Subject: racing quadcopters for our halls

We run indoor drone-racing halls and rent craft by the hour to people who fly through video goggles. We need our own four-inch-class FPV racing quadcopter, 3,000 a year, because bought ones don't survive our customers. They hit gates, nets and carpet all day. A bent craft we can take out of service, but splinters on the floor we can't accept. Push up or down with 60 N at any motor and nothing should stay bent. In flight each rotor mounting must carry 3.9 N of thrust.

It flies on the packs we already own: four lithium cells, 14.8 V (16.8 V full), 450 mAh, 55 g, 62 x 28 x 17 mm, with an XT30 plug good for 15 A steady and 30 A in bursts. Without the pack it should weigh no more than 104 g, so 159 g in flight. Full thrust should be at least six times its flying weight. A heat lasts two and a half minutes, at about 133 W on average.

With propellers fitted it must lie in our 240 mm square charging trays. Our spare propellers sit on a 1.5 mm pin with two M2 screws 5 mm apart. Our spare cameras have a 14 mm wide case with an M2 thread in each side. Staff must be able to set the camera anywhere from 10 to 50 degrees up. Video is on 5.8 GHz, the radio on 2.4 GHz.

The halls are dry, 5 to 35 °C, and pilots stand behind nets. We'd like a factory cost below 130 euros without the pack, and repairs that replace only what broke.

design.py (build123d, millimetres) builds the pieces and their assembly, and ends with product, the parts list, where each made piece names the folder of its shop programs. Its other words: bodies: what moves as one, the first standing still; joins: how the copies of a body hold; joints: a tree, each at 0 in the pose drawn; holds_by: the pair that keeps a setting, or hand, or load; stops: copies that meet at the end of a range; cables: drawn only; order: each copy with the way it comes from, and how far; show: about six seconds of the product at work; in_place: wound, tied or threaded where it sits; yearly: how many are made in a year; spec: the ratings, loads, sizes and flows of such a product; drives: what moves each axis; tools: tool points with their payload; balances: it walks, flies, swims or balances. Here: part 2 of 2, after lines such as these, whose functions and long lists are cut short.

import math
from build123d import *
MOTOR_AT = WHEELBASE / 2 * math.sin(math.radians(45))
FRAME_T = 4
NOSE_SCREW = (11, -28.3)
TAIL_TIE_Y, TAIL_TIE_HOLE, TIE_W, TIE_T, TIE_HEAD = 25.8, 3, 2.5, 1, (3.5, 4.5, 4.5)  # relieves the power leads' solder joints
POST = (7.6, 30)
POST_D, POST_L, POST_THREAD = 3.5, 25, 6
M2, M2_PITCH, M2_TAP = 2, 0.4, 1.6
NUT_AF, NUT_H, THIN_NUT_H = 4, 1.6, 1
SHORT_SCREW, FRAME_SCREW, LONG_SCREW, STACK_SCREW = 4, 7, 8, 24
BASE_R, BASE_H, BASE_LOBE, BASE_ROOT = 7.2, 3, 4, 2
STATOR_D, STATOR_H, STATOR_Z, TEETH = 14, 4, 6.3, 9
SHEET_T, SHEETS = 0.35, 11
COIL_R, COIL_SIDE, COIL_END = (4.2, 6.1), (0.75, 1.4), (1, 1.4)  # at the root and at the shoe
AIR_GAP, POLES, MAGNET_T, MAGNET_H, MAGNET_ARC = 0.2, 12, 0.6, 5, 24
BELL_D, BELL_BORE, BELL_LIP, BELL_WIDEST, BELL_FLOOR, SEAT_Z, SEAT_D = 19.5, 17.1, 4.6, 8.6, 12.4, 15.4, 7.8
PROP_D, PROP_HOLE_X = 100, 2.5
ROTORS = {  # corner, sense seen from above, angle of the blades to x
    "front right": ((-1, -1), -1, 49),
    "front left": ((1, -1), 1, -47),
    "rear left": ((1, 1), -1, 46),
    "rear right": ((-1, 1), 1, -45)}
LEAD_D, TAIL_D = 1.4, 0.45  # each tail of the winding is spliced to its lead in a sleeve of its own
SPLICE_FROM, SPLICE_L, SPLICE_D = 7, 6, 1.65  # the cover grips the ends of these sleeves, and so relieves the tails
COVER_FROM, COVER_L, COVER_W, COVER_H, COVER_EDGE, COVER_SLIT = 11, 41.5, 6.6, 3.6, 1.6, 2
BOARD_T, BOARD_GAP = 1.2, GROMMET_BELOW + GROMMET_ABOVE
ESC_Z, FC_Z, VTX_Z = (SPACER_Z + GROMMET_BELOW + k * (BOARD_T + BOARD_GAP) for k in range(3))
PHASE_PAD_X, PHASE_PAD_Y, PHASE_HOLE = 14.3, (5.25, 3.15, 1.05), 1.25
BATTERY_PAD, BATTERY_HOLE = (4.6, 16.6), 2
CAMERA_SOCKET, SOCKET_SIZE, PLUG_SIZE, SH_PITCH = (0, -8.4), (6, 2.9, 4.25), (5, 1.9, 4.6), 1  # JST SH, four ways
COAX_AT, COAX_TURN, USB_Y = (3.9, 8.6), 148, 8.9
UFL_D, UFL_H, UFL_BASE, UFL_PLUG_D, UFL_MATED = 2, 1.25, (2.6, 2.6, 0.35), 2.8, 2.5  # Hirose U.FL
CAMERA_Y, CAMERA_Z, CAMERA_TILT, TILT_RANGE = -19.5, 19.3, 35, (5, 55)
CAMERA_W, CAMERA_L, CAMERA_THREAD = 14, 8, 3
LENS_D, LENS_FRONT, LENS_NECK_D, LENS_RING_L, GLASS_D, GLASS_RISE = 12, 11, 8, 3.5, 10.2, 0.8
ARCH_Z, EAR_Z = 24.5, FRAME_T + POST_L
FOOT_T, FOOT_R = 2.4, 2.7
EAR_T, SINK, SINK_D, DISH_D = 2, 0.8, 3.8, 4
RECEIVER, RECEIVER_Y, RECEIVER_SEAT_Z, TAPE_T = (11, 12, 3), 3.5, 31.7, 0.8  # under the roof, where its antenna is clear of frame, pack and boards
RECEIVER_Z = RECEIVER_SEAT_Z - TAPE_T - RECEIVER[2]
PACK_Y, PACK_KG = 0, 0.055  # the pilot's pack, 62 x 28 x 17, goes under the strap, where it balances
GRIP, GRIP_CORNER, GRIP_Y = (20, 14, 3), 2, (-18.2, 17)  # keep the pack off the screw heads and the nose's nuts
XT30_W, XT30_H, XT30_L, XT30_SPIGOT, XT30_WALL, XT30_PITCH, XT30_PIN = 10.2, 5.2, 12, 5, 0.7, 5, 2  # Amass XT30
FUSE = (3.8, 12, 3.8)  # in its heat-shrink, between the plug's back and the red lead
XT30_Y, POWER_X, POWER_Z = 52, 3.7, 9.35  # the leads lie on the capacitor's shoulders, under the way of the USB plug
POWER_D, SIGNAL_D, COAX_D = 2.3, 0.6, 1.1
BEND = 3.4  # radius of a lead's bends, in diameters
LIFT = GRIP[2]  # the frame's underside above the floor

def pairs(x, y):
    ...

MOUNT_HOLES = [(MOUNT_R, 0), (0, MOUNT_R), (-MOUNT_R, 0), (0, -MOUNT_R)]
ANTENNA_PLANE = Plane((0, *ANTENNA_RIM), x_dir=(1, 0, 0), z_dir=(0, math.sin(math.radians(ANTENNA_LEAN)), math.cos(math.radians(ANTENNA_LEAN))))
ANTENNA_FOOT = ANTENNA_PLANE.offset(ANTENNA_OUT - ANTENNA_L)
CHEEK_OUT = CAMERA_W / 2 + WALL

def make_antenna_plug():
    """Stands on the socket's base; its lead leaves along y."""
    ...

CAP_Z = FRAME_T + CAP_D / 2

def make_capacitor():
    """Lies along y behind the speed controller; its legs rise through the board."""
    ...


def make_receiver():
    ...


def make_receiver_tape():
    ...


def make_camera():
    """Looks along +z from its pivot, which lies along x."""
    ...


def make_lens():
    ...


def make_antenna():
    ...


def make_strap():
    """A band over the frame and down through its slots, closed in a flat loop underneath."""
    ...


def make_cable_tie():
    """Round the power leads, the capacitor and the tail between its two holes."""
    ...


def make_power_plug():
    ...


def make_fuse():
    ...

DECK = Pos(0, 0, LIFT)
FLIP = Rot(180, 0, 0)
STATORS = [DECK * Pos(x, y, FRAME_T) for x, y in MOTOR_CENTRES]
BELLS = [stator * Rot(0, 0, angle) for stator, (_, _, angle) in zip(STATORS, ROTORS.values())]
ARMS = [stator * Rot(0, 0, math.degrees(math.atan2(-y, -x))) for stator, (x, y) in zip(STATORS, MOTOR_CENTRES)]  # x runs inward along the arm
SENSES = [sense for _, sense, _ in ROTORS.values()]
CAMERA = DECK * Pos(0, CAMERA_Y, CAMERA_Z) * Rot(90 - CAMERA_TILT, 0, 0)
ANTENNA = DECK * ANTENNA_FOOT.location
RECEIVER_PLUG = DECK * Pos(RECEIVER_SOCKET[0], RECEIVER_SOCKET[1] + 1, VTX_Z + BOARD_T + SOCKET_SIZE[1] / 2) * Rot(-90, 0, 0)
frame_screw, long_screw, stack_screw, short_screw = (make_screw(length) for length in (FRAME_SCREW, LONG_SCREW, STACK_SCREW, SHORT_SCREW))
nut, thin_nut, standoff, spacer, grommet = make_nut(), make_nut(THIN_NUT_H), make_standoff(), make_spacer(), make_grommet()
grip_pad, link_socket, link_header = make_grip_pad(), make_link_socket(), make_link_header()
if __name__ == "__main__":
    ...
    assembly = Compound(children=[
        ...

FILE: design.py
        DECK * Pos(*COAX_AT, VTX_Z + BOARD_T + UFL_BASE[2]) * Rot(0, 0, COAX_TURN) * make_antenna_plug(),  # Antenna plug-1
        DECK * Pos(0, 0, CAP_Z) * make_capacitor(),  # Capacitor-1
        DECK * Pos(0, RECEIVER_Y, RECEIVER_SEAT_Z - TAPE_T) * make_receiver_tape(),  # Receiver tape-1
        DECK * Pos(0, RECEIVER_Y, RECEIVER_Z) * make_receiver(),  # Receiver-1
        CAMERA * make_camera(),  # Camera-1
        CAMERA * Pos(0, 0, LENS_FRONT - 1) * make_lens(),  # Lens-1
        *[CAMERA * Pos(side * CHEEK_OUT, 0, 0) * Rot(0, side * 90, 0) * short_screw for side in (1, -1)],  # Camera screw
        ANTENNA * make_antenna(),  # Antenna-1
        *[DECK * Pos(x, y, FRAME_T) * standoff for x, y in pairs(*POST)],  # Standoff
        *[DECK * Pos(x, y) * FLIP * frame_screw for x, y in pairs(*POST)],  # Standoff screw
        *[DECK * Pos(x, y, FRAME_T + FOOT_T - SINK) * frame_screw for x, y in pairs(*NOSE_SCREW)],  # Nose screw
        *[DECK * Pos(x, y, EAR_Z + EAR_T - SINK) * short_screw for x, y in pairs(*POST)],  # Ear screw
        *[DECK * Pos(x, y, -NUT_H) * nut for x, y in pairs(*NOSE_SCREW)],  # Nose nut
        *[DECK * Pos(0, y, -GRIP[2]) * grip_pad for y in GRIP_Y],  # Grip pad
        DECK * make_strap(),  # Strap-1
        DECK * Pos(0, XT30_Y, POWER_Z) * make_power_plug(),  # Power plug-1
        DECK * Pos(XT30_PITCH / 2, XT30_Y - FUSE[1] / 2, POWER_Z - FUSE[2] / 2) * make_fuse(),  # Fuse-1
        DECK * Pos(0, TAIL_TIE_Y) * make_cable_tie(),  # Cable tie-1
    ])


def thread(start, end, male=False):
    return {"male": male, "d": M2, "pitch": M2_PITCH, "from": start, "to": end}


def screw(length):
    return {"bought": f"button head socket screw M2 x {length}, with nylon locking patch", "material": "steel", "finish": "nickel steel", "threads": [thread([0, 0, 0], [0, 0, -length], True)]}


def at(place, x=0, y=0, z=0):
    return [round(v, 3) for v in (place * Pos(x, y, z)).position]


def copies(name, each, k):
    """The copies of a piece that belong to motor k."""
    return [f"{name}-{k * each + n + 1}" for n in range(each)]


def cable(d, finish, corners, radii=(), on_camera=0):
    """A lead along corners above the frame's underside, each rounded to its radius or to BEND. Its first points may ride on the camera."""
    way = [Vector(corner) + Vector(0, 0, LIFT) for corner in corners]
    points = [(way[0], (way[1] - way[0]).normalized())]
    for k, (before, corner, after) in enumerate(zip(way, way[1:], way[2:])):
        a, b, r = (corner - before).normalized(), (after - corner).normalized(), dict(radii).get(k + 1, BEND * d)
        half = math.radians(a.get_angle(b)) / 2
        back = r * math.tan(half)
        middle = [(corner + (b - a).normalized() * (r / math.cos(half) - r), (a + b).normalized())] if half > 0.3 else []
        points += [(corner - a * back, a), *middle, (corner + b * back, b)]
    points.append((way[-1], (way[-1] - way[-2]).normalized()))
    return {"d": d, "finish": finish, "through": [["camera" if k < on_camera else "frame", [round(v, 2) for v in p], [round(v, 3) for v in head]] for k, (p, head) in enumerate(points)]}


S_BENDS = [(57.4, 20.6, 4.8), (56.3, 23.1, 6.6), (55.2, 25.6, 8.4)]  # how far from the motor each lead turns off the arm; x and radius of its turn toward the pad
LEAD_Z, SPLICE, TAIL_R, TINNED = FRAME_T + COVER_H / 2, SPLICE_FROM + SPLICE_L / 2 - 0.5, 5.4, 1.2


def motor_leads(corner, n):
    """A tail of the winding, the lead that goes on from it, and that lead's end in its solder."""
    aside, (run, bulge, radius), pad_z = (n - 1) * SPLICE_D, S_BENDS[n], ESC_Z + BOARD_T + LEAD_D / 2
    on_arm = lambda along, z: (MOTOR_AT - (along - aside) * math.sqrt(0.5), MOTOR_AT - (along + aside) * math.sqrt(0.5), z)
    on_pad = lambda x: (x, PHASE_PAD_Y[n], pad_z)
    placed = lambda *points: [(corner[0] * x, corner[1] * y, z) for x, y, z in points]
    return [cable(TAIL_D, "copper", placed(on_arm(TAIL_R, FRAME_T + STATOR_Z - COIL_END[0]), on_arm(TAIL_R, LEAD_Z), on_arm(SPLICE, LEAD_Z))),
            cable(LEAD_D, "black rubber", placed(on_arm(SPLICE, LEAD_Z), on_arm(run, LEAD_Z), on_pad(bulge), on_pad(PHASE_PAD_X + TINNED)), {1: (BEND + 2 - n) * LEAD_D, 2: radius}),
            cable(LEAD_D, "tin", placed(on_pad(PHASE_PAD_X + TINNED), on_pad(PHASE_PAD_X - TINNED)))]


def power_lead(side, finish):
    (x, y), top, fuse_y = BATTERY_PAD, ESC_Z + BOARD_T + POWER_D / 2, XT30_Y - FUSE[1]  # the red lead ends at the fuse
    way = [(x, y, top), (x, y + 3.5, top), (POWER_X, TAIL_TIE_Y - 1.8, POWER_Z), (POWER_X, POST[1] + 2, POWER_Z), (XT30_PITCH / 2, fuse_y - 3, POWER_Z), (XT30_PITCH / 2, fuse_y if side > 0 else XT30_Y, POWER_Z)]
    return cable(POWER_D, finish, [(side * x, y, z) for x, y, z in way])


def camera_lead(n, finish):
    """With a loop under the receiver: slack for the tilt, and for laying the canopy aside."""
    x, plug_y, plug_top = n - 1.5, CAMERA_SOCKET[1], VTX_Z + BOARD_T + 1 + PLUG_SIZE[2]
    on_camera = lambda up: (x, at(CAMERA, 0, up, -2)[1], at(CAMERA, 0, up, -2)[2] - LIFT)
    high, upper, lower = on_camera(CAMERA_W + 0.8), RECEIVER_Z - 0.45, RECEIVER_Z - 4.55
    loop = [(-6.6, high[2]), (-3.2, upper), (6, upper), (6, lower), (-0.6, lower), (-5.2, plug_top + 2.2), (plug_y, plug_top + 2.2), (plug_y, plug_top)]
    return cable(SIGNAL_D, finish, [on_camera(CAMERA_W / 2), high, *((x, y, z) for y, z in loop)], on_camera=1)


def receiver_lead(n, finish):
    """With a loop behind the stack: slack for laying the canopy aside."""
    x, y, z = at(RECEIVER_PLUG, (n - 1) * SH_PITCH, 0, PLUG_SIZE[2])
    high, turn = RECEIVER_Z + 0.6, y + 6
    return cable(SIGNAL_D, finish, [(x, RECEIVER_Y + RECEIVER[1] / 2, high), (x, turn, high), (x, turn, z - LIFT), (x, y, z - LIFT)])


def antenna_lead():
    """With one turn of slack over the video transmitter."""
    z, plug = VTX_Z + BOARD_T + UFL_MATED - COAX_D / 2 - 0.1, Pos(*COAX_AT) * Rot(0, 0, COAX_TURN)
    from_plug = lambda along: (*at(plug, 0, along)[:2], z)
    in_holder = lambda back: tuple(ANTENNA_FOOT.offset(-back).origin)
    return cable(COAX_D, "black rubber", [from_plug(UFL_PLUG_D), from_plug(7.3), (-4.2, -4, z), (4.2, -4, z + 0.2), (4.2, 6, z + 1.5), in_holder(11.3), in_holder(0)])


PROPELLERS = ["Propeller CW-1", "Propeller CCW-1", "Propeller CW-2", "Propeller CCW-2"]
MOTORS = range(len(ROTORS))
ABOVE, BELOW = [0, 0, 1], [0, 0, -1]


def put(names, way=ABOVE, travel=30):
    return {"put": names if isinstance(names, list) else [names], "from": way, "travel": travel}


def motor_steps(k):
    one = lambda name: f"{name}-{k + 1}"
    outer, inner = copies("Bearing outer ring", 2, k), copies("Bearing inner ring", 2, k)
    back, inward = ([round(v, 4) for v in (place * Pos(x, 0, 0)).position - place.position] for place, x in ((BELLS[k], -1), (ARMS[k], 1)))
    return [{"group": f"rotor {k + 1}", "steps": [{"put": [one("Bell")]}, put(one("Flux ring"), BELOW, 10), put(copies("Magnet", POLES, k), BELOW, 10), put(one("Shaft"), BELOW, 20)]},  # then balanced with a dab of putty
            {"group": f"motor {k + 1}", "steps": [{"put": [one("Motor base")]}, put([outer[0], inner[0]], BELOW, 6), put([outer[1], inner[1]], ABOVE, 6),
                                                  *(put(sheet, ABOVE, 10) for sheet in copies("Lamination", SHEETS, k)),
                                                  {"put": [one("Core coat")], "in_place": "poured"}, {"put": [one("Winding")], "in_place": "wound"},
                                                  put(f"@rotor {k + 1}"), put(one("Shim"), BELOW, 5), put(one("Clip"), back, 8)]},
            put(f"@motor {k + 1}"), put(copies("Motor screw", 4, k), BELOW, 12),
            *(put(sleeve, inward, 8) for sleeve in [*copies("Splice sleeve", 3, k), one("Lead sleeve"), one("Wire cover")])]


def board_steps(k, name, *parts):
    return [{"group": name.lower(), "steps": [{"put": [f"{name}-1"]}, *parts, put(copies("Grommet", 4, k), ABOVE, 6)]}, put(f"@{name.lower()}")]


BEARING = "ball bearing MR52ZZ, 2 x 5 x 2.5"
CAMERA_UNIT = "nano FPV camera 14 mm, 5 V 0.6 W"
product = {
    "name": "Four-inch FPV racing quadcopter",
    "yearly": 3000,
    "pieces": {
        "Frame": {"folder": "frame", "material": "aluminium 7075-T6", "finish": "#2b2b2e anodised"},
        "Canopy": {"folder": "canopy", "material": "TPU", "finish": "#37373c plastic"},  # 95 Shore A
        "Wire cover": {"folder": "wire_cover", "material": "PVC", "finish": "#1c1c1e plastic"},
        "Lead sleeve": {"bought": "heat-shrink sleeve 4.8 mm", "material": "rubber", "finish": "black rubber", "grams": 0.03},
        "Splice sleeve": {"bought": "heat-shrink sleeve 1.6 mm, thin wall", "material": "rubber", "finish": "black rubber", "grams": 0.005},
        "Motor base": {"folder": "motor_base", "material": "aluminium 7075-T6", "finish": "#1478c0 anodised", "threads": [thread([x, y, 0], [x, y, BASE_H]) for x, y in MOUNT_HOLES]},
        "Lamination": {"folder": "lamination", "material": "electrical steel M270-35A", "finish": "steel"},
        "Core coat": {"bought": "insulating epoxy resin, class F, as a coat of 0.12 mm", "material": "epoxy", "finish": "#2f7d5b plastic", "grams": 0.05},
        "Winding": {"bought": "enamelled copper wire 0.28 mm, wound as the three phases of a brushless motor 1404, 3800 KV, 16.8 V 12 A", "material": "copper", "finish": "copper", "grams": 1.3},  # 17 turns a tooth in delta, 0.14 ohms between leads
        "Bearing outer ring": {"bought": BEARING, "material": "bearing steel", "finish": "steel", "grams": 0.14},
        "Bearing inner ring": {"bought": BEARING, "material": "bearing steel", "finish": "steel", "grams": 0.06},
        "Motor screw": screw(FRAME_SCREW),
        "Bell": {"folder": "bell", "material": "aluminium 7075-T6", "finish": "#1478c0 anodised", "threads": [thread([x, y, SEAT_Z], [x, y, BELL_FLOOR]) for x, y in pairs(PROP_HOLE_X, 0)]},
        "Flux ring": {"folder": "flux_ring", "material": "free-cutting steel 11SMnPb30", "finish": "nickel steel"},
        "Magnet": {"bought": "neodymium arc magnet N52SH, 5 x 3.1 x 0.6", "material": "neodymium", "finish": "nickel steel", "grams": 0.07},
        "Shaft": {"folder": "shaft", "material": "stainless steel 420", "finish": "stainless steel"},
        "Shim": {"bought": "shim ring 2 x 2.8 x 0.3, brass", "material": "brass", "finish": "brass", "grams": 0.007},
        "Clip": {"bought": "DIN6799 1.5"},
        "Propeller CW": {"folder": "propeller_cw", "material": "PA6", "finish": "#30303a clear"},
        "Propeller CCW": {"folder": "propeller_ccw", "material": "PA6", "finish": "#30303a clear"},
        "Propeller screw": screw(LONG_SCREW),
        "Stack screw": screw(STACK_SCREW),
        "Frame nut": {"bought": "ISO4032 M2"},
        "Spacer": {"folder": "spacer", "material": "stainless steel 304", "finish": "stainless steel"},
        "Grommet": {"bought": "damping grommet for a 3.4 mm hole, 4.5 x 2.5, silicone", "material": "silicone", "finish": "black rubber", "grams": 0.06},
        "Stack nut": {"bought": "ISO4035 M2"},
        "Speed controller": {"folder": "speed_controller", "material": "FR4", "finish": "#1d5fa8 plastic"},
        "Flight controller": {"folder": "flight_controller", "material": "FR4", "finish": "#1d5fa8 plastic"},
        "Video transmitter": {"folder": "video_transmitter", "material": "FR4", "finish": "#1d5fa8 plastic"},
        "Stack socket": {"bought": "pin socket 2 x 5, 1.27 mm pitch, surface mount", "material": "PA6", "finish": "black plastic", "grams": 0.1},
        "Stack header": {"bought": "pin header 2 x 5, 1.27 mm pitch, surface mount", "material": "PA6", "finish": "black plastic", "grams": 0.1},
        "Camera socket": {"bought": "socket JST SH BM04B-SRSS-TB", "material": "PA6", "finish": "white plastic", "grams": 0.1},
        "Camera plug": {"bought": "plug JST SH SHR-04V-S-B", "material": "PA6", "finish": "white plastic", "grams": 0.05},
        "Receiver socket": {"bought": "socket JST SH SM03B-SRSS-TB", "material": "PA6", "finish": "white plastic", "grams": 0.1},
        "Receiver plug": {"bought": "plug JST SH SHR-03V-S-B", "material": "PA6", "finish": "white plastic", "grams": 0.04},
        "Antenna socket": {"bought": "coaxial socket U.FL-R-SMT-1", "material": "brass", "finish": "brass", "grams": 0.02},
        "Antenna plug": {"bought": "coaxial plug U.FL-LP-066", "material": "brass", "finish": "brass", "grams": 0.06},
        "Capacitor": {"bought": "electrolytic capacitor 220 uF 25 V, low ESR, 6.3 x 11", "material": "aluminium", "finish": "black plastic", "grams": 0.6},
        "Receiver tape": {"bought": "double-sided foam tape 0.8 mm", "material": "foam", "finish": "black rubber", "grams": 0.02},
        "Receiver": {"bought": "radio receiver 2.4 GHz with ceramic antenna, in heat-shrink, 5 V 0.3 W", "material": "FR4", "finish": "black plastic", "grams": 1.4},
        "Camera": {"bought": CAMERA_UNIT, "material": "ABS", "finish": "black plastic", "grams": 3.6,
                   "threads": [thread([side * CAMERA_W / 2, 0, 0], [side * (CAMERA_W / 2 - CAMERA_THREAD), 0, 0]) for side in (1, -1)]},
        "Lens": {"bought": CAMERA_UNIT, "material": "glass", "finish": "#24403c plastic", "grams": 0.3},
        "Camera screw": screw(SHORT_SCREW),
        "Antenna": {"bought": "circularly polarised antenna 5.8 GHz, U.FL lead", "material": "ABS", "finish": "#101012 plastic", "grams": 1.8},
        "Standoff": {"bought": "round aluminium standoff M2 x 25, outside 3.5", "material": "aluminium", "finish": "black anodised", "grams": 0.55,
                     "threads": [thread([0, 0, 0], [0, 0, POST_THREAD]), thread([0, 0, POST_L], [0, 0, POST_L - POST_THREAD])]},
        "Standoff screw": screw(FRAME_SCREW),
        "Nose screw": screw(FRAME_SCREW),
        "Ear screw": screw(SHORT_SCREW),
        "Nose nut": {"bought": "hexagon nut M2, nylon", "material": "PA6", "finish": "white plastic", "threads": [thread([0, 0, 0], [0, 0, NUT_H])]},
        "Grip pad": {"folder": "grip_pad", "material": "rubber EPDM", "finish": "black rubber"},
        "Strap": {"bought": "hook-and-loop battery strap 10 x 160", "material": "fabric", "finish": "black fabric", "grams": 1.5},
        "Power plug": {"bought": "plug XT30U-M, 15 A steady, 30 A in bursts", "material": "PA6", "finish": "#f2c91e plastic", "grams": 0.9},
        "Fuse": {"bought": "square fuse 30 A, for 24 V DC or more, 3.1 x 3.1 x 10.1 with brass end caps, in glued heat-shrink", "material": "brass", "finish": "black rubber", "grams": 0.4},
        "Cable tie": {"bought": "cable tie 2.5 x 100, cut off", "material": "PA6", "finish": "black plastic", "grams": 0.15}},
    "bodies": {
        "frame": ["Frame-1"],
        **{f"{name} rotor": [f"Bell-{k + 1}", f"Flux ring-{k + 1}", f"Shaft-{k + 1}", f"Clip-{k + 1}", PROPELLERS[k], *copies("Magnet", POLES, k), f"Shim-{k + 1}",
                             *copies("Bearing inner ring", 2, k), *copies("Propeller screw", 2, k)] for k, name in enumerate(ROTORS)},
        "camera": ["Camera-1", "Lens-1", "Camera screw-1", "Camera screw-2"]},
    "joins": [
        *([ring, f"Motor base-{k + 1}", "press"] for k in MOTORS for ring in copies("Bearing outer ring", 2, k)),  # with retaining compound
        *([sheet, f"Motor base-{k + 1}", "glue"] for k in MOTORS for sheet in copies("Lamination", SHEETS, k)),
        *([f"Core coat-{k + 1}", copies("Lamination", SHEETS, k)[-1], "glue"] for k in MOTORS),
        *([f"Winding-{k + 1}", f"Core coat-{k + 1}", "tie"] for k in MOTORS),
        *([f"Flux ring-{k + 1}", f"Bell-{k + 1}", "press"] for k in MOTORS),
        *([f"Shaft-{k + 1}", f"Bell-{k + 1}", "press"] for k in MOTORS),
        *([magnet, f"Flux ring-{k + 1}", "glue"] for k in MOTORS for magnet in copies("Magnet", POLES, k)),
        *([f"Wire cover-{k + 1}", "Frame-1", "glue"] for k in MOTORS),  # by adhesive tape
        ["Stack socket-1", "Speed controller-1", "solder"], ["Stack header-1", "Flight controller-1", "solder"],
        ["Stack socket-2", "Flight controller-1", "solder"], ["Stack header-2", "Video transmitter-1", "solder"],
        ["Camera socket-1", "Video transmitter-1", "solder"], ["Camera plug-1", "Camera socket-1", "press"],
        ["Receiver socket-1", "Video transmitter-1", "solder"], ["Receiver plug-1", "Receiver socket-1", "press"],
        ["Antenna socket-1", "Video transmitter-1", "solder"], ["Antenna plug-1", "Antenna socket-1", "press"],
        ["Capacitor-1", "Speed controller-1", "solder"],
        ["Fuse-1", "Power plug-1", "solder"],
        ["Receiver tape-1", "Canopy-1", "glue"], ["Receiver-1", "Receiver tape-1", "glue"],
        ["Antenna-1", "Canopy-1", "press"],
        ["Grip pad-1", "Frame-1", "glue"], ["Grip pad-2", "Frame-1", "glue"],
        ["Strap-1", "Frame-1", "tie"], ["Cable tie-1", "Frame-1", "tie"]],
    "joints": [
        *({"name": name, "type": "hinge", "on": "frame", "moves": f"{name} rotor", "at": at(STATORS[k]), "axis": [0, 0, SENSES[k]]} for k, name in enumerate(ROTORS)),
        {"name": "camera tilt", "type": "hinge", "on": "frame", "moves": "camera", "at": at(CAMERA), "axis": [-1, 0, 0],
         "range": [tilt - CAMERA_TILT for tilt in TILT_RANGE], "holds_by": ["Canopy-1", "Camera-1"]}],
    "stops": [{"joint": "camera tilt", "at": tilt - CAMERA_TILT, "between": ["Camera-1", "Canopy-1"]} for tilt in TILT_RANGE],
    # 2.5 mN m an ampere. With its pack it hovers at 10,000 rpm. The controller holds each motor to 12 A: 27,000 rpm and 3 N a rotor, seven times its weight in all.
    # Where the air unloads a propeller, as in a dive, the same current reaches 31,000 rpm.
    "drives": [{"joint": name, "by": [f"Winding-{k + 1}", f"Bell-{k + 1}"], "rated": 0.015, "peak": 0.03, "speed": 186000} for k, name in enumerate(ROTORS)],
    "tools": [{"on": "Frame-1", "at": [0, PACK_Y, 0], "payload_kg": PACK_KG}],  # what it carries is its own pack
    "balances": True,
    # Battery rail: the pilot's pack, four cells of 450 mAh, 14.8 V (16.8 V full), through the XT30 plug, a 30 A fuse on its positive pin and two 18 AWG leads to the speed controller.
    #   9 A on average, 30 A in bursts: 12 A in all four windings take 8.8 V, so the bridges are on for 0.6 of the time and the pack gives 29 A.
    #   A shunt of 0.5 milliohms measures this current, and the flight controller takes the throttle back above 30 A, or if a propeller is blocked.
    # 8 V rail: regulator on the speed controller, 0.1 A, for the gate drivers. 3.3 V rails: a regulator on each board.
    # 5 V rail: step-down converter on the flight controller behind a fuse, 1 A, for camera and video transmitter (0.62 A); only the pack feeds it.
    # 4.5 V rail: from the 5 V rail or from USB, each through a diode, 0.2 A, for the flight controller and the receiver.
    # Each motor: its own processor, gate driver and bridge of six N-channel switches on the speed controller, by three 24 AWG leads, soldered to its tab; the rotor's angle is sensed on the idle phase.
    # Gyro and accelerometer: on the flight controller, which also watches the pack's voltage. Signals, rails and video pass through the stack's headers.
    # Camera (four leads) and receiver (three): each to its keyed socket on the video transmitter. Antenna: coaxial lead to the U.FL socket.
    # Stop: the radio's arming switch, or a lost link, cuts all four bridges; the XT30 plug is the only isolator. The propellers have no guards.
    "cables": [
        *(lead for corner, _, _ in ROTORS.values() for n in range(3) for lead in motor_leads(corner, n)),
        power_lead(1, "red rubber"), power_lead(-1, "black rubber"),
        *(camera_lead(n, finish) for n, finish in enumerate(("yellow rubber", "black rubber", "red rubber", "blue rubber"))),
        *(receiver_lead(n, finish) for n, finish in enumerate(("black rubber", "red rubber", "yellow rubber"))),
        antenna_lead()],
    "order": [
        {"put": ["Frame-1"]},
        *(step for k in MOTORS for step in motor_steps(k)),
        put(copies("Stack screw", 4, 0), BELOW), put(copies("Frame nut", 4, 0)), put(copies("Spacer", 4, 0)),
        *board_steps(0, "Speed controller", put("Stack socket-1"), put("Capacitor-1", BELOW, 10)),
        *board_steps(1, "Flight controller", put("Stack header-1", BELOW, 10), put("Stack socket-2")),
        *board_steps(2, "Video transmitter", put("Stack header-2", BELOW, 10), put(["Camera socket-1", "Receiver socket-1", "Antenna socket-1"])),
        put(copies("Stack nut", 4, 0)), {"group": "power plug", "steps": [{"put": ["Power plug-1"]}, put("Fuse-1", [0, -1, 0], 10)]}, put("@power plug", [0, 1, 0]), {"put": ["Cable tie-1"], "in_place": "tied"},
        put(copies("Standoff", 2, 0)), put(copies("Standoff screw", 2, 0), BELOW, 12),
        {"group": "canopy", "steps": [{"put": ["Canopy-1"]}, put("Receiver tape-1", BELOW), put("Receiver-1", BELOW),
                                      put(["Camera-1", "Lens-1"], [0, -math.cos(math.radians(CAMERA_TILT)), math.sin(math.radians(CAMERA_TILT))]),
                                      put("Camera screw-1", [1, 0, 0], 10), put("Camera screw-2", [-1, 0, 0], 10), put("Antenna-1", list(ANTENNA_PLANE.z_dir), 20)]},
        put(["Camera plug-1", "Antenna plug-1"], ABOVE, 5), put("Receiver plug-1", [0, 1, 0], 5),
        put("@canopy", ABOVE, 40), put(copies("Nose screw", 2, 0) + copies("Ear screw", 2, 0)), put(copies("Nose nut", 2, 0), BELOW, 8),
        put(PROPELLERS), put(copies("Propeller screw", 8, 0)),
        put(copies("Grip pad", 2, 0), BELOW, 8), {"put": ["Strap-1"], "in_place": "threaded"}],
    "show": [
        {"move": {"camera tilt": TILT_RANGE[0] - CAMERA_TILT}, "seconds": 0.7},
        {"move": {"camera tilt": TILT_RANGE[1] - CAMERA_TILT}, "seconds": 0.9},
        {"move": {"camera tilt": 0, **{name: 360 for name in ROTORS}}, "seconds": 1.2},
        {"move": {name: 3960 for name in ROTORS}, "seconds": 3.2, "steady": True}],
    "spec": {"grams": 104, "volts": 14.8, "watts": 133,  # 159 g in flight, less the pack; power at race pace
             "loads": [{"on": f"Bell-{k + 1}", "newtons": 3.9, "way": ABOVE} for k in MOTORS]},  # thrust at 31,000 rpm
}
